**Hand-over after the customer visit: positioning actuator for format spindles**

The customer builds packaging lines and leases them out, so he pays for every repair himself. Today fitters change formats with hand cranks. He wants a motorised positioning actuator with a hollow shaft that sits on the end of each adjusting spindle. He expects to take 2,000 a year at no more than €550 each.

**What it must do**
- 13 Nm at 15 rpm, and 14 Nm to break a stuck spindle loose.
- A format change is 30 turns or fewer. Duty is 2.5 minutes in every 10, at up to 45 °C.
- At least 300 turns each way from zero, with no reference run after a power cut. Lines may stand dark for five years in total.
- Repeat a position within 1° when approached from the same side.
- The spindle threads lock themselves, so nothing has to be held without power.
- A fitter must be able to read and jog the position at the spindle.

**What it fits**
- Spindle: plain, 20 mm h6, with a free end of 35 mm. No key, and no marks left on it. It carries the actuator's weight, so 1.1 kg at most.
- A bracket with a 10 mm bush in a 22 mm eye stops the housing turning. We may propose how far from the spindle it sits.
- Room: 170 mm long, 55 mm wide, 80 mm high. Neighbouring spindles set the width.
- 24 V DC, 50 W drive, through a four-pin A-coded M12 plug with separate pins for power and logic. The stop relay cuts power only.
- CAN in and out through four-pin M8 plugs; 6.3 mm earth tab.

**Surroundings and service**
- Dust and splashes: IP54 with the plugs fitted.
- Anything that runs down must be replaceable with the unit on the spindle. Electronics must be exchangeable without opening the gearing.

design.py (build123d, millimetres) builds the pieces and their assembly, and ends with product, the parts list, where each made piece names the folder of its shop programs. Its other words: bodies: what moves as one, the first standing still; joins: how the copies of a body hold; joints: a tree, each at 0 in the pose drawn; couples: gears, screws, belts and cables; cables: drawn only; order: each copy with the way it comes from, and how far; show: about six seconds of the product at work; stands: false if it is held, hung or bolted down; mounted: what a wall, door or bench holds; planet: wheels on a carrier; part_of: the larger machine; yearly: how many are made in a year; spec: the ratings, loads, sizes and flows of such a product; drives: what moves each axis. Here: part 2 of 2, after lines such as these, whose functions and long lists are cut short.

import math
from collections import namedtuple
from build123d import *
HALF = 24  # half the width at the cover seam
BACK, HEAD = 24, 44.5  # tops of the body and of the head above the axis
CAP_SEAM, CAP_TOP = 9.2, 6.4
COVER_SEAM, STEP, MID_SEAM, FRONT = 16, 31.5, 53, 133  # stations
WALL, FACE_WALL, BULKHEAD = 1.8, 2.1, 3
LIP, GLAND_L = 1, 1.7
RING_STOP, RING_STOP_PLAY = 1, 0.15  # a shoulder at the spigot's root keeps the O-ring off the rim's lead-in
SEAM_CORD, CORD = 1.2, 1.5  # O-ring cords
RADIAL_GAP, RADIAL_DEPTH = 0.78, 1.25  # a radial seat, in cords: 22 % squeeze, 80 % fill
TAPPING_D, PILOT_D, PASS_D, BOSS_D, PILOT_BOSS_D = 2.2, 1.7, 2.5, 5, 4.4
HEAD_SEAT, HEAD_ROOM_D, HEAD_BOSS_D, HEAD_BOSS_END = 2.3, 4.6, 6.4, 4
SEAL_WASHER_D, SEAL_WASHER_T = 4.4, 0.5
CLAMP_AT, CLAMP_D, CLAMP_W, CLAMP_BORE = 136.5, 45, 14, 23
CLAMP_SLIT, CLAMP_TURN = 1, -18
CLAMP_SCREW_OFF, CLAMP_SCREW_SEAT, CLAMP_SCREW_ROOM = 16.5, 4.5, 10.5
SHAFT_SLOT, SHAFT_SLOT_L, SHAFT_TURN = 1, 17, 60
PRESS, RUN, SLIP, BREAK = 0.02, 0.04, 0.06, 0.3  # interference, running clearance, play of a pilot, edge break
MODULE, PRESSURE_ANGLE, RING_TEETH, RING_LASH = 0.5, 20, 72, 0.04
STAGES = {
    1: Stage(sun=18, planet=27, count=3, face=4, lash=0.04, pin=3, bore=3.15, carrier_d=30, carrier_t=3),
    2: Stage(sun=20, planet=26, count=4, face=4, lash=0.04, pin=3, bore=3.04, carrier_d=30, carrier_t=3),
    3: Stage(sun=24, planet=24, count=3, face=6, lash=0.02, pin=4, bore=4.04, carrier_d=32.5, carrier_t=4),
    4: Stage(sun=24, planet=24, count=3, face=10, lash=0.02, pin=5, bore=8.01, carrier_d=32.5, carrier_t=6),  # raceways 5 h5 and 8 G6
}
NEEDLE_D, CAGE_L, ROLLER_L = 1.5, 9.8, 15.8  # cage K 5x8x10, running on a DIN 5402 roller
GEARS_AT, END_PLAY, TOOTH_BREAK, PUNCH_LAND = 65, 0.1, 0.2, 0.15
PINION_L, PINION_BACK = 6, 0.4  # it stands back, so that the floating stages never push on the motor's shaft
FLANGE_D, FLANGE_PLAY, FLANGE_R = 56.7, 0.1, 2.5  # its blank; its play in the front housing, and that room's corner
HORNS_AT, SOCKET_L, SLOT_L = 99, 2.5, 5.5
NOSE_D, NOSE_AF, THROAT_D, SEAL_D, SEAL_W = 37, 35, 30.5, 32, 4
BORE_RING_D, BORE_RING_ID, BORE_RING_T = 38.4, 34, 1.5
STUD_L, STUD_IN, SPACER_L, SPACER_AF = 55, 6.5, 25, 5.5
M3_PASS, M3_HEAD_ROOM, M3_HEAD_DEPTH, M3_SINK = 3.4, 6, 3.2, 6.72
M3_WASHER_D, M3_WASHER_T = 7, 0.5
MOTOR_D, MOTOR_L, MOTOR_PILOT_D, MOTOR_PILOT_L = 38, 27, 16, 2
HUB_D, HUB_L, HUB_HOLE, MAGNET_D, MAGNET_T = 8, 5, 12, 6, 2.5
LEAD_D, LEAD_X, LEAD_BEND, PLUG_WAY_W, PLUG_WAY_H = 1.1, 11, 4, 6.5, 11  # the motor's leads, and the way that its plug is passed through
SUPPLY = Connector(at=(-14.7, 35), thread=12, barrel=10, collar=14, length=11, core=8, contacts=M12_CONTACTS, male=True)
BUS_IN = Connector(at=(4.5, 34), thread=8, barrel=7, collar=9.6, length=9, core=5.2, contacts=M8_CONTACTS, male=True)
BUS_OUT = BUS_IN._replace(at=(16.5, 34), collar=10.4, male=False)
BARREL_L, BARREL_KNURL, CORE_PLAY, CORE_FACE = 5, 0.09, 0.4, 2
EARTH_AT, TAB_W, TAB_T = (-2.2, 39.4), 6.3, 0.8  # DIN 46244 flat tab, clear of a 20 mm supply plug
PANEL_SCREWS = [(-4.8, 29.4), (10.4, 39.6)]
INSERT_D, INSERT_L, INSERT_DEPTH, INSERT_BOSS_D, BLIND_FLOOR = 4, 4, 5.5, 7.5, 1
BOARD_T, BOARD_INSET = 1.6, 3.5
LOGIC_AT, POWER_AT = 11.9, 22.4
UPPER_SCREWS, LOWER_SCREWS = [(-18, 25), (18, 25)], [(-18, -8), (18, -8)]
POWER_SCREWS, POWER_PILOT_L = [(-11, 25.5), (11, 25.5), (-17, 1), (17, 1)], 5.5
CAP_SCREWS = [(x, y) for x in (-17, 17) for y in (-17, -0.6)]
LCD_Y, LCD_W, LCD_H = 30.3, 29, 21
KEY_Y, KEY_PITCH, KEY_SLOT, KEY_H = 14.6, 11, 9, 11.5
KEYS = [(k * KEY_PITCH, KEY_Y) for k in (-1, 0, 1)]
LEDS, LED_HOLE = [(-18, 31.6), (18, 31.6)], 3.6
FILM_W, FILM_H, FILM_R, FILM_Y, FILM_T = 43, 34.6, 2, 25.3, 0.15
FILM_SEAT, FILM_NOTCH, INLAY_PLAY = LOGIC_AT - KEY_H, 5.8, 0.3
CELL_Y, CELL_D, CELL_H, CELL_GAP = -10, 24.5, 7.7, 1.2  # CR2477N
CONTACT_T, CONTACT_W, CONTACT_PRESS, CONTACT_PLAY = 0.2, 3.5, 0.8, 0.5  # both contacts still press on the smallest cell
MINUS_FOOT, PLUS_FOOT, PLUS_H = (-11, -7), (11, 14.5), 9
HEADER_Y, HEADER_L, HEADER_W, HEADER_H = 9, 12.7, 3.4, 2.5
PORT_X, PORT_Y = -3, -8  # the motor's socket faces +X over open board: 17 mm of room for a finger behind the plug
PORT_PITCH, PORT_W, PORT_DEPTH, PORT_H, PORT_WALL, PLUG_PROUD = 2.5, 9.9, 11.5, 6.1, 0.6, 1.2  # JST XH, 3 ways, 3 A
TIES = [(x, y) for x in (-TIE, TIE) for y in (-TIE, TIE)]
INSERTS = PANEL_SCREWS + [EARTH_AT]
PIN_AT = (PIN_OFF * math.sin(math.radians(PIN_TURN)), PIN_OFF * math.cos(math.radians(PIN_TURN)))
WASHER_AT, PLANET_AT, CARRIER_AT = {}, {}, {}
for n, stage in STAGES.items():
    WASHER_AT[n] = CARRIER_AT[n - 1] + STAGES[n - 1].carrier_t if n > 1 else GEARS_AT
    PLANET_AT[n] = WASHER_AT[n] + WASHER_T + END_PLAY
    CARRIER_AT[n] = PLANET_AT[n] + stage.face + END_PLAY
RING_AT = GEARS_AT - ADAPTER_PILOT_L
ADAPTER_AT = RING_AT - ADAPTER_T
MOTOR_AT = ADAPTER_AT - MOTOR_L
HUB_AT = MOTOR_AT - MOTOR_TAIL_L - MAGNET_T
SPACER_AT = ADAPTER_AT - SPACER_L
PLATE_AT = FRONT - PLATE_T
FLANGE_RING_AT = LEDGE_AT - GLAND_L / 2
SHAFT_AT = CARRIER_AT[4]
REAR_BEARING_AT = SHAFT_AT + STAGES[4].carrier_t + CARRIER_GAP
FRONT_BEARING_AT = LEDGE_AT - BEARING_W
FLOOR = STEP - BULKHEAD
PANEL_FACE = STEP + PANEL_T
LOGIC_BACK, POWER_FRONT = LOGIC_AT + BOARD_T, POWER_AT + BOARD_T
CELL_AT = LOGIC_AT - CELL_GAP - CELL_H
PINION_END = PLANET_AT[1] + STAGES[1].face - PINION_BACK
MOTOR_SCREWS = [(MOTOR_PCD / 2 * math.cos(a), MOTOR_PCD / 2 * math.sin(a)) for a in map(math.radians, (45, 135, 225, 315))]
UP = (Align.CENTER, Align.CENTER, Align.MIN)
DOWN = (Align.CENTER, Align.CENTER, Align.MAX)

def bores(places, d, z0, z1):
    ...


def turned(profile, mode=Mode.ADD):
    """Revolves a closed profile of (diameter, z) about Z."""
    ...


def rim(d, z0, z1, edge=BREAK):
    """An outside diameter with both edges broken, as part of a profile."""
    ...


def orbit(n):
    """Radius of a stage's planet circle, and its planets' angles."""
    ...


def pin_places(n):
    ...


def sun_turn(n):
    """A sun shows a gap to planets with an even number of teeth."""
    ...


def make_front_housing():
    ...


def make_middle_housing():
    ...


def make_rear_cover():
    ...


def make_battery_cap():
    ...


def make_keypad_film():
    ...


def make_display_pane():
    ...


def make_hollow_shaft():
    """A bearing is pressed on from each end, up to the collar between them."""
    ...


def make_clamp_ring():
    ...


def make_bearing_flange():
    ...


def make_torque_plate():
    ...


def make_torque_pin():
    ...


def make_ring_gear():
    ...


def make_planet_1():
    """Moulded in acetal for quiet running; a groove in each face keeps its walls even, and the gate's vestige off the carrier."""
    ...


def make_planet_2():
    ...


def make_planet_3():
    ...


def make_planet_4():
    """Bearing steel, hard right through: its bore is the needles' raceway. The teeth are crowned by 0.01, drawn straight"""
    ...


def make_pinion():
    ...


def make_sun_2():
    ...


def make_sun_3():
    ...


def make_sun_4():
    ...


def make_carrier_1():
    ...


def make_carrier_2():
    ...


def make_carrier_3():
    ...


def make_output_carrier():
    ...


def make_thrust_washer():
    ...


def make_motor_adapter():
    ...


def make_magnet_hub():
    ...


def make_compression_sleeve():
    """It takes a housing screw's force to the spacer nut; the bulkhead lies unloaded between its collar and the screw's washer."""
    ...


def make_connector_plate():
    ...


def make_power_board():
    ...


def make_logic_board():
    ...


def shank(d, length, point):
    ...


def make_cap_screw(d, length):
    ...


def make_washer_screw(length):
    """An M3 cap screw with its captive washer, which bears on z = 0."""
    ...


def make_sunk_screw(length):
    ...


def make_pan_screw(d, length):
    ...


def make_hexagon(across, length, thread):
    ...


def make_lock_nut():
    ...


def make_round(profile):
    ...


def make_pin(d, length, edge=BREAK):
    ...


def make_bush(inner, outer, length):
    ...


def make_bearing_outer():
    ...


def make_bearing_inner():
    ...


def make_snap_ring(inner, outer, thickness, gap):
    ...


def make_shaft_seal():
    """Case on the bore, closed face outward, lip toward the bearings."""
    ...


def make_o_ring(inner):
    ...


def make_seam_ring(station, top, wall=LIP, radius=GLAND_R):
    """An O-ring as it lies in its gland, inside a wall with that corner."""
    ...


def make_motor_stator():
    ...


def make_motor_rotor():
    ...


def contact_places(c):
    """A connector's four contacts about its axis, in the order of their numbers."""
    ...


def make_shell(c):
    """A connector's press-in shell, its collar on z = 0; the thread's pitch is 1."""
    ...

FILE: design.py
def make_contact_carrier(c):
    """It stands on the board at z = 0; its soft lip seals and floats in the shell."""
    face = PANEL_FACE - POWER_FRONT
    top = face + (CORE_FACE if c.male else c.length - 0.5)
    lip = [(c.core, face - 0.6), (c.core + CORE_PLAY, face - 0.3), (c.core + CORE_PLAY, face + 0.3), (c.core, face + 0.6)]
    with BuildPart() as carrier:
        turned([(0, 0), (c.core, 0), *lip, *rim(c.core, 0, top, 0.4)[2:], (0, top)])
        if c.male:
            with Locations(*[(x, y, face) for x, y in contact_places(c)]):
                Cylinder(0.5, c.length - 1.5, align=UP)
        else:
            bores(contact_places(c), 1.1, face + 3, top)
    return carrier.part


def make_earth_tab():
    with BuildPart() as tab:
        with BuildSketch():
            Circle(TAB_W / 2)
            Rectangle(TAB_W, 3.4, align=(Align.CENTER, Align.MIN))
            Circle(1.6, mode=Mode.SUBTRACT)
        extrude(amount=TAB_T)
        with BuildSketch(Plane.YZ) as blade:
            Polygon((3.4, 0), (4.8, 0), (4.8, 10), (4.8 - TAB_T, 10), (4.8 - TAB_T, TAB_T), (3.4, TAB_T), align=None)
            fillet(blade.vertices().group_by(Axis.X)[-1].sort_by(Axis.Y)[0], 1.2)
        extrude(amount=TAB_W / 2, both=True)
        chamfer(tab.edges().filter_by(Axis.Y).group_by(Axis.Z)[-1], 1)
    return tab.part


def make_display():
    """Glass on its frame; it stands on the board at z = 0."""
    height = LOGIC_AT - FACE_WALL - 0.4
    with BuildPart() as display:
        Box(LCD_W, LCD_H, height, align=DOWN)
        Box(LCD_W - 3, LCD_H - 3, height - 3, align=DOWN, mode=Mode.SUBTRACT)
    return display.part


def make_key():
    with BuildPart() as key:
        Box(6, 6, 3.5, align=DOWN)
        Cylinder(3.4 / 2, KEY_H, align=DOWN)
        fillet(key.edges().group_by(Axis.Z)[0], 0.5)
    return key.part


def make_lamp():
    height = KEY_H - 0.4
    with BuildPart() as lamp:
        Cylinder(4 / 2, height - 4.3, align=DOWN)
        Cylinder(3 / 2, height, align=DOWN)
        fillet(lamp.edges().group_by(Axis.Z)[0], 1.4)
    return lamp.part


def make_cell():
    """Its minus cap lies on z = 0; the can, rim and all, is the plus pole."""
    cap_d, cap_h = CELL_D - 2.5, 0.8
    return make_round([(0, 0), (cap_d, 0), (cap_d, cap_h), *rim(CELL_D, cap_h, CELL_H), (0, CELL_H)])


def make_contact(*bends):
    """A strip through (x, height) points, its foot on the board at z = 0; it is drawn as it stands free."""
    with BuildPart() as contact:
        with BuildSketch(Plane.XZ):
            with BuildLine() as strip:
                FilletPolyline([(x, -height - CONTACT_T / 2) for x, height in bends], radius=2 * CONTACT_T)
                offset(strip.line, CONTACT_T / 2)
            make_face()
        extrude(amount=CONTACT_W / 2, both=True)
    return contact.part


def make_minus_contact():
    """Its tip lands on the board before a thumb on the cell can overbend it."""
    crest = CELL_GAP + CONTACT_PRESS - CONTACT_T
    return make_contact(*[(x, 0) for x in MINUS_FOOT], (1, crest), (2, crest - 0.6))


def make_plus_contact():
    back, nose = PLUS_FOOT[1], CELL_D / 2 - CONTACT_PRESS
    return make_contact(*[(x, 0) for x in PLUS_FOOT], (back, PLUS_H), (back - 1, PLUS_H), (nose, 4.4), (nose + 0.8, 3.2))


def make_block(width, height, thickness):
    with BuildPart() as block:
        Box(width, height, thickness, align=UP)
    return block.part


HEADER_GAP = POWER_AT - LOGIC_AT - BOARD_T


def make_header(male):
    """One half of the 2 x 10 board-to-board pair, drawn from the logic board's face."""
    with BuildPart() as header:
        with Locations((0, 0, 0 if male else HEADER_GAP - 4.4)):
            Box(HEADER_L, HEADER_W, HEADER_H if male else 4.4, align=UP)
        with GridLocations(1.27, 1.27, 10, 2):
            Box(0.4, 0.4, HEADER_GAP - 1, align=UP, mode=Mode.ADD if male else Mode.SUBTRACT)
    return header.part


def plug_body(mode=Mode.ADD):
    """The plug's housing with its key rib; the socket's mouth lies at y = 0 and faces +Y."""
    length, grip = 0.65 * PORT_DEPTH, PRESS if mode == Mode.ADD else 0  # friction lock
    with Locations((0, -length, -PORT_H / 2)):
        Box(PORT_W - 2 * PORT_WALL + grip, length + PLUG_PROUD, PORT_H - 2 * PORT_WALL, align=(Align.CENTER, Align.MIN, Align.CENTER), mode=mode)
    with Locations((0, -length, -PORT_H)):
        Box(PORT_PITCH, length + PLUG_PROUD, PORT_WALL, align=(Align.CENTER, Align.MIN, Align.MIN), mode=mode)


def make_socket():
    with BuildPart() as socket:
        Box(PORT_W, PORT_DEPTH, PORT_H, align=(Align.CENTER, Align.MAX, Align.MAX))
        plug_body(Mode.SUBTRACT)
    return socket.part


def make_plug():
    with BuildPart() as plug:
        plug_body()
    return plug.part


# ======== Assembly


def at(station, place=(0, 0), turn=0, flip=False):
    """A place on the unit: along the axis, across it, turned about it; flip points the piece's Z to the rear."""
    return Location((0, 0, HALF), (0, 90, 0)) * Location((*place, station), (0, 0, turn)) * Rot(180 * flip, 0, 0)


def spot(station, place=(0, 0)):
    return [station, place[1], HALF - place[0]]


def planet_places(n, station):
    return [at(station, place, angle) for place, angle in zip(pin_places(n), orbit(n)[1])]


SEAM_RING = RING_STOP + GLAND_L / 2
FRONT_RING_AT, COVER_RING_AT, CAP_RING_AT = MID_SEAM + SEAM_RING, COVER_SEAM - SEAM_RING, CAP_SEAM - SEAM_RING
PORT_RING_AT = STEP - RADIAL_DEPTH * CORD / 2
HEAD_AT = HEAD_SEAT - SEAL_WASHER_T

if __name__ == "__main__":
    planets = {1: make_planet_1(), 2: make_planet_2(), 3: make_planet_3(), 4: make_planet_4()}
    pins = {n: make_pin(s.pin, ROLLER_L if n == 4 else s.face + s.carrier_t) for n, s in STAGES.items()}
    pin_at = {n: planet_places(n, PLANET_AT[n] + END_PLAY) for n in STAGES}
    washer = make_thrust_washer()
    cage = make_bush(STAGES[4].bore - 2 * NEEDLE_D, STAGES[4].bore, CAGE_L)
    inner, outer = make_bearing_inner(), make_bearing_outer()
    stud = make_round(shank(3, STUD_L, 0.36) + [(3, 0), (0, 0)])
    spacer_nut = make_hexagon(SPACER_AF, SPACER_L, 3)
    motor_screw, housing_screw, plate_screw = make_cap_screw(3, 8), make_washer_screw(12), make_sunk_screw(10)
    panel_screw, limiter = make_pan_screw(3, 6), make_compression_sleeve()
    insert = make_round([(3, -INSERT_L), (INSERT_D, -INSERT_L), (INSERT_D, 0), (3, 0)])
    seal_washer = make_bush(TAPPING_D, SEAL_WASHER_D, SEAL_WASHER_T)
    board_screw, cap_screw, lower_screw, upper_screw = (make_pan_screw(TAPPING_D, length) for length in (6.5, 9.5, 13, 19))
    m8_ring, key, lamp = make_o_ring(BUS_IN.barrel), make_key(), make_lamp()
    clamp, port = at(CLAMP_AT, turn=CLAMP_TURN), at(POWER_AT, (PORT_X, PORT_Y), -90)
    assembly = Compound(children=[
        at(MID_SEAM) * make_front_housing(),  # Front housing-1
        at(COVER_SEAM) * make_middle_housing(),  # Middle housing-1
        at(0) * make_rear_cover(),  # Rear cover-1
        at(0) * make_battery_cap(),  # Battery cap-1
        at(FILM_SEAT - FILM_T, (0, FILM_Y)) * make_keypad_film(),  # Keypad film-1
        at(FILM_SEAT, (0, LCD_Y)) * make_display_pane(),  # Display pane-1
        at(FRONT_RING_AT) * make_seam_ring(FRONT_RING_AT, BACK),  # Front seam ring-1
        at(COVER_RING_AT) * make_seam_ring(COVER_RING_AT, HEAD),  # Cover seam ring-1
        at(CAP_RING_AT) * make_seam_ring(CAP_RING_AT, CAP_TOP),  # Cap seam ring-1
        at(SHAFT_AT, turn=SHAFT_TURN) * make_hollow_shaft(),  # Hollow shaft-1
        clamp * make_clamp_ring(),  # Clamp ring-1
        clamp * Location((-CLAMP_SCREW_OFF, CLAMP_SCREW_SEAT, CLAMP_W / 2), (-90, 0, 0)) * make_cap_screw(6, 16),  # Clamp screw-1
        at(HORNS_AT) * make_bearing_flange(),  # Bearing flange-1
        *[at(station) * inner for station in (FRONT_BEARING_AT, REAR_BEARING_AT)],  # Bearing inner ring
        *[at(station) * outer for station in (FRONT_BEARING_AT, REAR_BEARING_AT)],  # Bearing outer ring
        at(REAR_BEARING_AT - BORE_RING_T) * make_snap_ring(BORE_RING_ID, BORE_RING_D, BORE_RING_T, 10),  # Bore snap ring-1
        at(FRONT - SEAL_W) * make_shaft_seal(),  # Shaft seal-1
        at(FLANGE_RING_AT) * make_seam_ring(FLANGE_RING_AT, BACK, WALL, FLANGE_R),  # Flange O-ring-1
        at(PLATE_AT) * make_torque_plate(),  # Torque plate-1
        at(FRONT, PIN_AT) * make_torque_pin(),  # Torque pin-1
        at(PLATE_AT, PIN_AT, flip=True) * make_lock_nut(),  # Pin nut-1
        *[at(FRONT, place) * plate_screw for place in TIES],  # Plate screw
        at(RING_AT) * make_ring_gear(),  # Ring gear-1
        at(PINION_END - PINION_L) * make_pinion(),  # Pinion-1
        *[place * planets[1] for place in planet_places(1, PLANET_AT[1])],  # First planet
        *[place * planets[2] for place in planet_places(2, PLANET_AT[2])],  # Second planet
        *[place * planets[3] for place in planet_places(3, PLANET_AT[3])],  # Third planet
        *[place * planets[4] for place in planet_places(4, PLANET_AT[4])],  # Output planet
        *[place * cage for place in pin_at[4]],  # Needle cage
        *[place * pins[1] for place in pin_at[1] + pin_at[2]],  # Small planet pin
        *[place * pins[3] for place in pin_at[3]],  # Third planet pin
        *[place * pins[4] for place in pin_at[4]],  # Output planet pin
        at(CARRIER_AT[1]) * make_carrier_1(),  # First carrier-1
        at(CARRIER_AT[2]) * make_carrier_2(),  # Second carrier-1
        at(CARRIER_AT[3]) * make_carrier_3(),  # Third carrier-1
        at(CARRIER_AT[4]) * make_output_carrier(),  # Output carrier-1
        at(CARRIER_AT[1], turn=sun_turn(2)) * make_sun_2(),  # Second sun-1
        at(CARRIER_AT[2], turn=sun_turn(3)) * make_sun_3(),  # Third sun-1
        at(CARRIER_AT[3], turn=sun_turn(4)) * make_sun_4(),  # Output sun-1
        *[at(WASHER_AT[n]) * washer for n in STAGES],  # Thrust washer
        at(ADAPTER_AT) * make_motor_adapter(),  # Motor adapter-1
        *[at(HORNS_AT + STUD_IN, place) * stud for place in TIES],  # Tie stud
        *[at(SPACER_AT, place) * spacer_nut for place in TIES],  # Spacer nut
        *[at(FLOOR, place) * limiter for place in TIES],  # Compression sleeve
        *[at(FLOOR, place, flip=True) * housing_screw for place in TIES],  # Housing screw
        at(MOTOR_AT) * make_motor_stator(),  # Motor stator-1
        at(MOTOR_AT) * make_motor_rotor(),  # Motor rotor-1
        *[at(GEARS_AT - M3_HEAD_DEPTH, place) * motor_screw for place in MOTOR_SCREWS],  # Motor screw
        at(HUB_AT) * make_magnet_hub(),  # Magnet hub-1
        at(HUB_AT) * make_pin(MAGNET_D, MAGNET_T, 0.15),  # Encoder magnet-1
        at(STEP) * make_connector_plate(),  # Connector plate-1
        at(PANEL_FACE, SUPPLY.at) * make_shell(SUPPLY),  # Supply connector-1
        at(PANEL_FACE, BUS_IN.at) * make_shell(BUS_IN),  # Bus in connector-1
        at(PANEL_FACE, BUS_OUT.at) * make_shell(BUS_OUT),  # Bus out connector-1
        at(PORT_RING_AT, SUPPLY.at) * make_o_ring(SUPPLY.barrel),  # Supply O-ring-1
        *[at(PORT_RING_AT, c.at) * m8_ring for c in (BUS_IN, BUS_OUT)],  # Bus O-ring
        *[at(STEP, place) * insert for place in INSERTS],  # Panel insert
        *[at(PANEL_FACE, place) * panel_screw for place in PANEL_SCREWS],  # Panel screw
        at(PANEL_FACE, EARTH_AT) * make_earth_tab(),  # Earth tab-1
        at(PANEL_FACE + TAB_T, EARTH_AT) * panel_screw,  # Earth screw-1
        at(POWER_AT) * make_power_board(),  # Power board-1
        *[at(POWER_AT, place, flip=True) * board_screw for place in POWER_SCREWS],  # Power board screw
        at(POWER_FRONT, SUPPLY.at) * make_contact_carrier(SUPPLY),  # Supply contacts-1
        at(POWER_FRONT, BUS_IN.at) * make_contact_carrier(BUS_IN),  # Bus in contacts-1
        at(POWER_FRONT, BUS_OUT.at) * make_contact_carrier(BUS_OUT),  # Bus out contacts-1
        at(POWER_FRONT) * make_block(4.4, 5, 1.1),  # Angle sensor-1
        port * make_socket(),  # Motor socket-1
        port * make_plug(),  # Motor plug-1
        at(LOGIC_BACK, (0, HEADER_Y)) * make_header(False),  # Board socket-1
        at(LOGIC_BACK, (0, HEADER_Y)) * make_header(True),  # Board header-1
        at(LOGIC_AT) * make_logic_board(),  # Logic board-1
        at(LOGIC_AT, (0, LCD_Y)) * make_display(),  # Display-1
        *[at(LOGIC_AT, place) * key for place in KEYS],  # Key
        *[at(LOGIC_AT, place) * lamp for place in LEDS],  # Lamp
        at(LOGIC_AT, (0, CELL_Y)) * make_minus_contact(),  # Minus contact-1
        at(LOGIC_AT, (0, CELL_Y)) * make_plus_contact(),  # Plus contact-1
        at(CELL_AT + CELL_H, (0, CELL_Y), flip=True) * make_cell(),  # Cell-1
        *[at(HEAD_AT, place) * seal_washer for place in UPPER_SCREWS + CAP_SCREWS],  # Sealing washer
        *[at(HEAD_AT, place, flip=True) * upper_screw for place in UPPER_SCREWS],  # Upper cover screw
        *[at(CAP_SEAM, place, flip=True) * lower_screw for place in LOWER_SCREWS],  # Lower cover screw
        *[at(HEAD_AT, place, flip=True) * cap_screw for place in CAP_SCREWS],  # Cap screw
    ])


# ======== Product

FORWARD, REARWARD = [1, 0, 0], [-1, 0, 0]
PLANET_NAMES = {1: "First planet", 2: "Second planet", 3: "Third planet", 4: "Output planet"}
SUN_NAMES = {1: "Pinion-1", 2: "Second sun-1", 3: "Third sun-1", 4: "Output sun-1"}
CARRIER_NAMES = {1: "First carrier-1", 2: "Second carrier-1", 3: "Third carrier-1", 4: "Output carrier-1"}
CARRIER_BODIES = {1: "first carrier", 2: "second carrier", 3: "third carrier", 4: "output"}
SPEEDS = {4: 1}  # turns of each carrier, and at 0 of the rotor, to one turn of the output
for n in (4, 3, 2, 1):
    SPEEDS[n - 1] = SPEEDS[n] * (1 + RING_TEETH / STAGES[n].sun)
TRAVEL = 356 * 360


def copies(name, count, first=1):
    return [f"{name}-{k}" for k in range(first, first + count)]


PLANETS = {n: copies(PLANET_NAMES[n], s.count) for n, s in STAGES.items()}
PINS = {1: copies("Small planet pin", 3), 2: copies("Small planet pin", 4, 4), 3: copies("Third planet pin", 3), 4: copies("Output planet pin", 3)}


def made(folder, material, finish, **more):
    return {"folder": folder, "material": material, "finish": finish, **more}


def bought(name, material, finish, grams, **more):
    return {"bought": name, "material": material, "finish": finish, "grams": grams, **more}


def tapped(d, pitch, places, z0, z1):
    return [{"male": False, "d": d, "pitch": pitch, "from": [x, y, z0], "to": [x, y, z1]} for x, y in places]


def put(names, way=None, travel=0):
    step = {"put": [names] if isinstance(names, str) else names}
    return {**step, "from": way, "travel": travel} if way else step


def carrier_group(n):
    sun = [put(SUN_NAMES[n + 1], FORWARD, 12)] if n < 4 else []
    return {"group": f"stage {n}", "steps": [put(CARRIER_NAMES[n]), put(PINS[n], REARWARD, 12), *sun]}


def stage_steps(n):
    """A stage goes into the ring from the rear, greased for life: carrier, planets, thrust washer."""
    depth = CARRIER_AT[n] - RING_AT + 25
    first = [put(copies("Needle cage", 3), REARWARD, depth)] if n == 4 else [carrier_group(n), put(f"@stage {n}", REARWARD, depth)]
    return first + [put(PLANETS[n], REARWARD, depth), put(f"Thrust washer-{n}", REARWARD, depth)]


def phase_lead(y, colour):
    """From the motor's rear face straight through bulkhead and power board, then round into its plug."""
    level, across = POWER_AT - PORT_H / 2, [0, 0, 1]
    points = [
        (MOTOR_AT, LEAD_X, REARWARD),
        (level + LEAD_BEND, LEAD_X, REARWARD),
        (level, LEAD_X - LEAD_BEND, across),
        (level, PORT_X + PLUG_PROUD, across),
    ]
    return {"d": LEAD_D, "finish": f"{colour} plastic", "through": [["frame", spot(station, (x, y)), way] for station, x, way in points]}


PHASE_YS = [PORT_Y + k * PORT_PITCH for k in (-1, 0, 1)]
CONNECTOR_NAMES = ("Supply", "Bus in", "Bus out")
HOUSING, BLACK = "PA6-GF30", "#2f3337 plastic"
CASE_STEEL, ALLOY_STEEL, STAINLESS = "case-hardening steel 16MnCr5", "alloy steel 42CrMo4", "stainless steel 303"
BEARING_STEEL = "bearing steel 100Cr6"
MOTOR = "brushless motor 38 x 27, 24 V 50 W, 65 mNm at 5500 rpm, duty S3 25 %"

product = {
    "name": "Positioning actuator with hollow shaft",
    "yearly": 2000,
    "pieces": {
        "Front housing": made("front_housing", HOUSING, BLACK),
        "Middle housing": made("middle_housing", HOUSING, BLACK),
        "Rear cover": made("rear_cover", HOUSING, BLACK),
        "Battery cap": made("battery_cap", HOUSING, BLACK),
        "Keypad film": made("keypad_film", "PET", "clear"),
        "Display pane": made("display_pane", "PC", "clear"),
        "Hollow shaft": made("hollow_shaft", STAINLESS, "stainless steel"),
        "Clamp ring": made("clamp_ring", STAINLESS, "stainless steel"),
        "Bearing flange": made("bearing_flange", "aluminium 6061-T6", "aluminium"),
        "Torque plate": made("torque_plate", "aluminium 6061-T6", "aluminium"),
        "Torque pin": made("torque_pin", STAINLESS, "stainless steel"),
        "Ring gear": made("ring_gear", ALLOY_STEEL, "steel"),
        "Pinion": made("pinion", CASE_STEEL, "steel"),
        "First planet": made("planet_1", "acetal (POM)", "white plastic"),
        "Second planet": made("planet_2", "sintered steel", "steel"),
        "Third planet": made("planet_3", "sintered steel", "steel"),
        "Output planet": made("planet_4", BEARING_STEEL, "steel"),
        "Second sun": made("sun_2", CASE_STEEL, "steel"),
        "Third sun": made("sun_3", CASE_STEEL, "steel"),
        "Output sun": made("sun_4", CASE_STEEL, "steel"),
        "First carrier": made("carrier_1", ALLOY_STEEL, "steel"),
        "Second carrier": made("carrier_2", ALLOY_STEEL, "steel"),
        "Third carrier": made("carrier_3", ALLOY_STEEL, "steel"),
        "Output carrier": made("output_carrier", ALLOY_STEEL, "steel"),
        "Thrust washer": made("thrust_washer", "spring steel", "steel"),
        "Motor adapter": made("motor_adapter", "aluminium 6061-T6", "aluminium"),
        "Magnet hub": made("magnet_hub", "brass C360", "brass"),
        "Compression sleeve": made("compression_sleeve", "brass C360", "brass"),
        "Connector plate": made("connector_plate", "stainless steel 304", "stainless steel"),
        "Power board": made("power_board", "FR4", "green"),
        "Logic board": made("logic_board", "FR4", "green"),
        "Motor stator": bought(MOTOR, "steel", "steel", 118, threads=tapped(3, 0.5, MOTOR_SCREWS, MOTOR_L, MOTOR_L - 6.5)),
        "Motor rotor": bought(MOTOR, "steel", "steel", 32),
        "Bearing inner ring": {"bought": "BEARING 6805", "grams": 7},
        "Bearing outer ring": {"bought": "BEARING 6805", "grams": 15},
        "Bore snap ring": bought("snap ring SB 37 for bores", "spring steel", "blackened steel", 2.5, flexible=True),
        "Shaft seal": bought("lip seal 24 x 32 x 4 FKM", "rubber FKM", "black rubber", 2),
        "Needle cage": bought("needle roller cage K 5x8x10 TN", BEARING_STEEL, "steel", 0.9),
        "Small planet pin": bought("hardened dowel pin 3 m6 x 7", BEARING_STEEL, "steel", 0.4),
        "Third planet pin": bought("hardened dowel pin ISO 8734 4 x 10", BEARING_STEEL, "steel", 1),
        "Output planet pin": bought("needle roller DIN 5402 5 x 15.8 G2, 0 to 0.002 under size", BEARING_STEEL, "steel", 2.4),
        "Front seam ring": bought("O-ring 53 x 1.2 NBR", "rubber NBR", "black rubber", 0.2),
        "Cover seam ring": bought("O-ring 66 x 1.2 NBR", "rubber NBR", "black rubber", 0.2),
        "Cap seam ring": bought("O-ring 42 x 1.2 NBR", "rubber NBR", "black rubber", 0.1),
        "Flange O-ring": bought("O-ring 49 x 1.2 NBR", "rubber NBR", "black rubber", 0.2),
        "Supply O-ring": {"bought": "ORING 10x1.5"},
        "Bus O-ring": {"bought": "ORING 7x1.5"},
        "Sealing washer": bought("polyamide sealing washer 2.2 x 4.4 x 0.5", "PA6", "black plastic", 0.01),
        "Panel insert": {"bought": "INSERT M3x4"},
        # Plate, motor and housing screws, studs and spacer nuts go in with thread locker, which no join lists
        "Clamp screw": {"bought": "ISO4762 M6x16", "finish": "stainless steel"},
        "Pin nut": {"bought": "ISO7040 M6", "finish": "stainless steel"},
        "Plate screw": {"bought": "ISO10642 M3x10", "finish": "stainless steel"},
        "Tie stud": {"bought": "ROD M3x55"},
        "Spacer nut": bought("hexagon spacer M3 x 25, tapped through", "aluminium", "aluminium", 1.4, threads=tapped(3, 0.5, [(0, 0)], 0, SPACER_L)),
        "Motor screw": {"bought": "ISO4762 M3x8"},
        "Housing screw": bought("socket cap screw M3 x 12 with captive washer, 0.8 Nm", "steel", "zinc steel", 1.2, threads=[{"male": True, "d": 3, "pitch": 0.5, "from": [0, 0, 0], "to": [0, 0, M3_WASHER_T - 12]}]),
        "Power board screw": {"bought": "TAPPING 2.2x6.5"},
        "Earth screw": {"bought": "ISO7045 M3x6", "finish": "stainless steel"},
        "Panel screw": {"bought": "ISO7045 M3x6", "finish": "stainless steel"},
        "Cap screw": {"bought": "TAPPING 2.2x9.5", "finish": "stainless steel"},

        "Upper cover screw": {"bought": "TAPPING 2.2x19", "finish": "stainless steel"},
        "Lower cover screw": {"bought": "TAPPING 2.2x13"},
        "Encoder magnet": {"bought": "MAGNET 6x2.5"},  # magnetised across its diameter
        "Supply connector": bought("press-in shell of a two-piece M12 male connector", "brass", "nickel", 5.5),
        "Bus in connector": bought("press-in shell of a two-piece M8 male connector", "brass", "nickel", 2.4),
        "Bus out connector": bought("press-in shell of a two-piece M8 female connector", "brass", "nickel", 3.3),
        "Supply contacts": bought("M12 A-coded male contact carrier for boards, 4 pins, 4 A, sealed", "PA6", "black plastic", 1.5),
        "Bus in contacts": bought("M8 male contact carrier for boards, 4 pins, sealed", "PA6", "black plastic", 0.6),
        "Bus out contacts": bought("M8 female contact carrier for boards, 4 ways, sealed", "PA6", "black plastic", 0.7),
        "Earth tab": bought("angled flat tab 6.3 x 0.8 DIN 46342", "brass", "tin", 0.6),
        "Angle sensor": bought("magnetic angle sensor AS5047D", "epoxy", "black plastic", 0.1),
        "Motor socket": bought("JST XH side-entry socket, 3 ways, 3 A", "PA6", "white plastic", 0.4),
        "Motor plug": bought("JST XH plug, 3 ways, 3 A", "PA6", "white plastic", 0.3),
        "Board socket": bought("socket strip 2 x 10, 1.27 mm", "PA6", "black plastic", 0.4),
        "Board header": bought("pin header 2 x 10, 1.27 mm", "PA6", "black plastic", 0.4),
        "Display": bought("LCD module, 2 rows of 5 digits 7 mm high, 3.3 V I2C, on its frame", "glass", "#8d9a86 plastic", 5),
        "Key": bought("tactile switch 6 x 6 x 11.5, 2.6 N, 0.25 travel, 12 V 50 mA", "PA6", "grey plastic", 0.4),
        "Lamp": bought("LED 3 mm on spacer, 2 V 5 mA", "epoxy", "green plastic", 0.2),
        "Minus contact": bought("surface-mount leaf contact for coin cells", "phosphor bronze", "gold", 0.1, flexible=True),
        "Plus contact": bought("surface-mount side contact for coin cells", "phosphor bronze", "gold", 0.1, flexible=True),
        "Cell": bought("lithium coin cell CR2477N, 3 V 950 mAh, not rechargeable", "steel", "nickel", 8.2),
    },
    "bodies": {
        "frame": ["Bearing flange-1"],
        "output": ["Hollow shaft-1", "Clamp ring-1", "Clamp screw-1", *copies("Bearing inner ring", 2), CARRIER_NAMES[4], *PINS[4]],
        **{CARRIER_BODIES[n]: [CARRIER_NAMES[n], SUN_NAMES[n + 1], *PINS[n]] for n in (1, 2, 3)},
        "rotor": ["Motor rotor-1", "Pinion-1", "Magnet hub-1", "Encoder magnet-1"],
        **{name.lower(): [name] + [f"Needle cage-{k + 1}"] * (n == 4) for n in STAGES for k, name in enumerate(PLANETS[n])},
    },
    "joins": [
        *[[pin, CARRIER_NAMES[n], "press"] for n in STAGES for pin in PINS[n]],
        *[[SUN_NAMES[n + 1], CARRIER_NAMES[n], "press"] for n in (1, 2, 3)],
        ["Output carrier-1", "Hollow shaft-1", "press"],
        *[[ring, "Hollow shaft-1", "press"] for ring in copies("Bearing inner ring", 2)],
        *[[ring, "Bearing flange-1", "press"] for ring in copies("Bearing outer ring", 2)],
        ["Bore snap ring-1", "Bearing flange-1", "snap"],
        ["Shaft seal-1", "Bearing flange-1", "press"],
        ["Clamp ring-1", "Hollow shaft-1", "clamp"],  # the same screw shuts the shaft's fingers on the machine's spindle
        ["Pinion-1", "Motor rotor-1", "press"],
        ["Magnet hub-1", "Motor rotor-1", "glue"],
        *[[name, "Middle housing-1", "press"] for name in copies("Compression sleeve", 4)],
        *[[name, "Middle housing-1", "press"] for name in copies("Panel insert", 3)],  # knurled, and melted in by a hot tip
        ["Encoder magnet-1", "Magnet hub-1", "glue"],
        ["Keypad film-1", "Rear cover-1", "glue"],
        ["Keypad film-1", "Display pane-1", "glue"],
        *[[f"{name} connector-1", "Connector plate-1", "press"] for name in CONNECTOR_NAMES],
        *[[f"{name} contacts-1", "Power board-1", "solder"] for name in CONNECTOR_NAMES],
        *[[name, "Power board-1", "solder"] for name in ("Angle sensor-1", "Motor socket-1", "Board socket-1")],
        ["Motor plug-1", "Motor socket-1", "press"],  # a friction lock that a hand unplugs
        *[[name, "Logic board-1", "solder"] for name in ("Display-1", "Minus contact-1", "Plus contact-1", "Board header-1", *copies("Key", 3), *copies("Lamp", 2))],
    ],
    "joints": [
        {"name": "output", "type": "hinge", "on": "frame", "moves": "output", "at": spot(FRONT_BEARING_AT), "axis": FORWARD, "range": [-TRAVEL, TRAVEL]},
        *[{"name": CARRIER_BODIES[n], "type": "hinge", "on": "frame", "moves": CARRIER_BODIES[n], "at": spot(CARRIER_AT[n]), "axis": FORWARD} for n in (3, 2, 1)],
        {"name": "rotor", "type": "hinge", "on": "frame", "moves": "rotor", "at": spot(MOTOR_AT + MOTOR_L / 2), "axis": FORWARD},
        *[
            {"name": name.lower(), "type": "hinge", "on": CARRIER_BODIES[n], "moves": name.lower(), "at": spot(PLANET_AT[n] + STAGES[n].face / 2, place), "axis": FORWARD}
            for n in STAGES
            for name, place in zip(PLANETS[n], pin_places(n))
        ],
    ],
    "couples": [
        couple
        for n in (4, 3, 2, 1)
        for couple in [
            *[{"follows": name.lower(), "drive": CARRIER_BODIES[n], "ratio": -RING_TEETH / STAGES[n].planet, "between": [name, "Ring gear-1"], "planet": True} for name in PLANETS[n]],
            {"follows": CARRIER_BODIES.get(n - 1, "rotor"), "drive": CARRIER_BODIES[n], "ratio": SPEEDS[n - 1] / SPEEDS[n], "between": [SUN_NAMES[n], PLANETS[n][0]], "planet": True},
        ]
    ],
    "drives": [{"joint": "output", "by": ["Motor stator-1", "Motor rotor-1"], "rated": 13, "peak": 14, "speed": 90, "brake": False}],
    # Rails: power stage 24 V 2.42 A on M12 pins 1 and 3; logic 24 V 60 mA on pins 2 and 4, stepped down to 3.3 V on the
    #   power board; back-up 3 V, under 10 uA, from the cell on the logic board through a resistor and a diode. Each input has its fuse.
    # Motor: six 8 milliohm MOSFETs and their gate driver on the power board, which loses about 1 W in all at 2.42 A;
    #   three 0.35 mm2 leads and the motor plug. The controller limits the current to 14 Nm, and enforces the duty by I2t and a thermistor.
    # Braking: the power input's reverse guard is a MOSFET, so braking energy (0.25 J a stop, 10 W from an aiding load) flows back
    #   to the 24 V rail. If that rises past 28 V, the controller burns the energy in the windings, as current that makes no torque.
    # Encoder: angle sensor and two turn-counting TMR latches on the power board, to the controller by the board header.
    # Supply and bus: the contacts of the M12 and of both M8 stand on the power board. Keys, lamps, display: on the logic board.
    # Stop: the machine's stop relay cuts M12 pin 1, which feeds nothing but the bridge. There is no brake and no fan.
    "cables": [phase_lead(y, colour) for y, colour in zip(PHASE_YS, ("red", "yellow", "black"))],
    "order": [
        put("Bearing flange-1"),
        {
            "group": "shaft",
            "steps": [
                put("Hollow shaft-1"),
                put(["Bearing inner ring-1", "Bearing outer ring-1"], FORWARD, 34),
                put(["Bearing inner ring-2", "Bearing outer ring-2"], REARWARD, 18),
            ],
        },
        put("@shaft", REARWARD, 55),  # it drops into the flange, warmed to 100 C, so that no force passes through the balls
        put("Bore snap ring-1", REARWARD, 12),
        carrier_group(4),
        put("@stage 4", REARWARD, 14),  # the shaft stands on a mandrel in its bore
        put("Shaft seal-1", FORWARD, 25),  # over a sleeve that covers the slots
        put("Ring gear-1", REARWARD, 20),
        *[step for n in (4, 3, 2, 1) for step in stage_steps(n)],
        put(copies("Tie stud", 4), REARWARD, 50),
        {
            "group": "motor",
            "steps": [
                put(["Motor stator-1", "Motor rotor-1"]),
                put("Pinion-1", FORWARD, 10),
                put("Magnet hub-1", REARWARD, 8),
                put("Encoder magnet-1", REARWARD, 6),
                put("Motor adapter-1", FORWARD, 14),
                put(copies("Motor screw", 4), FORWARD, 18),
            ],
        },
        put("@motor", REARWARD, 22),
        put(copies("Spacer nut", 4), REARWARD, 36),
        put("Flange O-ring-1", FORWARD, 28),
        put("Front housing-1", FORWARD, 100),
        {"group": "torque arm", "steps": [put("Torque plate-1"), put("Torque pin-1", FORWARD, 16), put("Pin nut-1", REARWARD, 12)]},
        put("@torque arm", FORWARD, 34),
        put(copies("Plate screw", 4), FORWARD, 34),
        {
            "group": "connectors",
            "steps": [
                put("Connector plate-1"),
                put([f"{name} connector-1" for name in CONNECTOR_NAMES], FORWARD, 8),
                put(["Supply O-ring-1", *copies("Bus O-ring", 2)], REARWARD, 6),
            ],
        },
        {
            "group": "middle",
            "steps": [
                put("Middle housing-1"),
                put(copies("Panel insert", 3), FORWARD, 8),
                put(copies("Compression sleeve", 4), FORWARD, 32),
                put("@connectors", FORWARD, 32),
                put("Earth tab-1", FORWARD, 26),
                put(["Earth screw-1", *copies("Panel screw", 2)], FORWARD, 36),
                put("Front seam ring-1", FORWARD, 6),
                put("Cover seam ring-1", REARWARD, 6),
            ],
        },
        put("@middle", REARWARD, 36),
        put(copies("Housing screw", 4), REARWARD, 34),
        {
            "group": "power board",
            "steps": [
                put("Power board-1"),
                put(["Angle sensor-1", *[f"{name} contacts-1" for name in CONNECTOR_NAMES]], FORWARD, 6),
                put(["Motor socket-1", "Board socket-1"], REARWARD, 8),
            ],
        },
        put("@power board", REARWARD, 38),
        put(copies("Power board screw", 4), REARWARD, 24),
        {"put": ["Motor plug-1"], "path": [[0, 0, -8], [-10, 0, 0]]},
        {
            "group": "logic board",
            "steps": [
                put("Logic board-1"),
                put("Board header-1", FORWARD, 6),
                put(["Display-1", "Minus contact-1", "Plus contact-1", *copies("Key", 3), *copies("Lamp", 2)], REARWARD, 14),
            ],
        },
        put("@logic board", REARWARD, 16),  # down the pegs, in plain view
        put("Rear cover-1", REARWARD, 18),
        put(copies("Sealing washer", 2), REARWARD, 6),
        put(copies("Upper cover screw", 2) + copies("Lower cover screw", 2), REARWARD, 26),
        put("Display pane-1", REARWARD, 5),
        put("Keypad film-1", REARWARD, 5),
        put("Cell-1", REARWARD, 14),
        put("Cap seam ring-1", REARWARD, 12),
        put("Battery cap-1", REARWARD, 12),
        put(copies("Sealing washer", 4, 3), REARWARD, 6),
        put(copies("Cap screw", 4), REARWARD, 14),
        {"group": "clamp", "steps": [put("Clamp ring-1"), put("Clamp screw-1", [0, math.cos(math.radians(CLAMP_TURN)), math.sin(math.radians(CLAMP_TURN))], 30)]},
        put("@clamp", FORWARD, 22),
    ],
    "show": [
        {"move": {"output": 270}, "seconds": 3},
        {"move": {"output": 90}, "seconds": 2},
        {"move": {"output": 180}, "seconds": 1},
    ],
    "stands": False,
    "mounted": ["Torque pin-1"],  # the machine's spindle carries the unit by its turning shaft; the pin only stops the housing
    "part_of": "packaging machine's adjusting spindle",
    "spec": {
        "grams": 900,
        "volts": 24,
        "watts": 58,
        "ip": 54,
        "loads": [{"joint": "output", "newton_metres": 14}],
    },
}
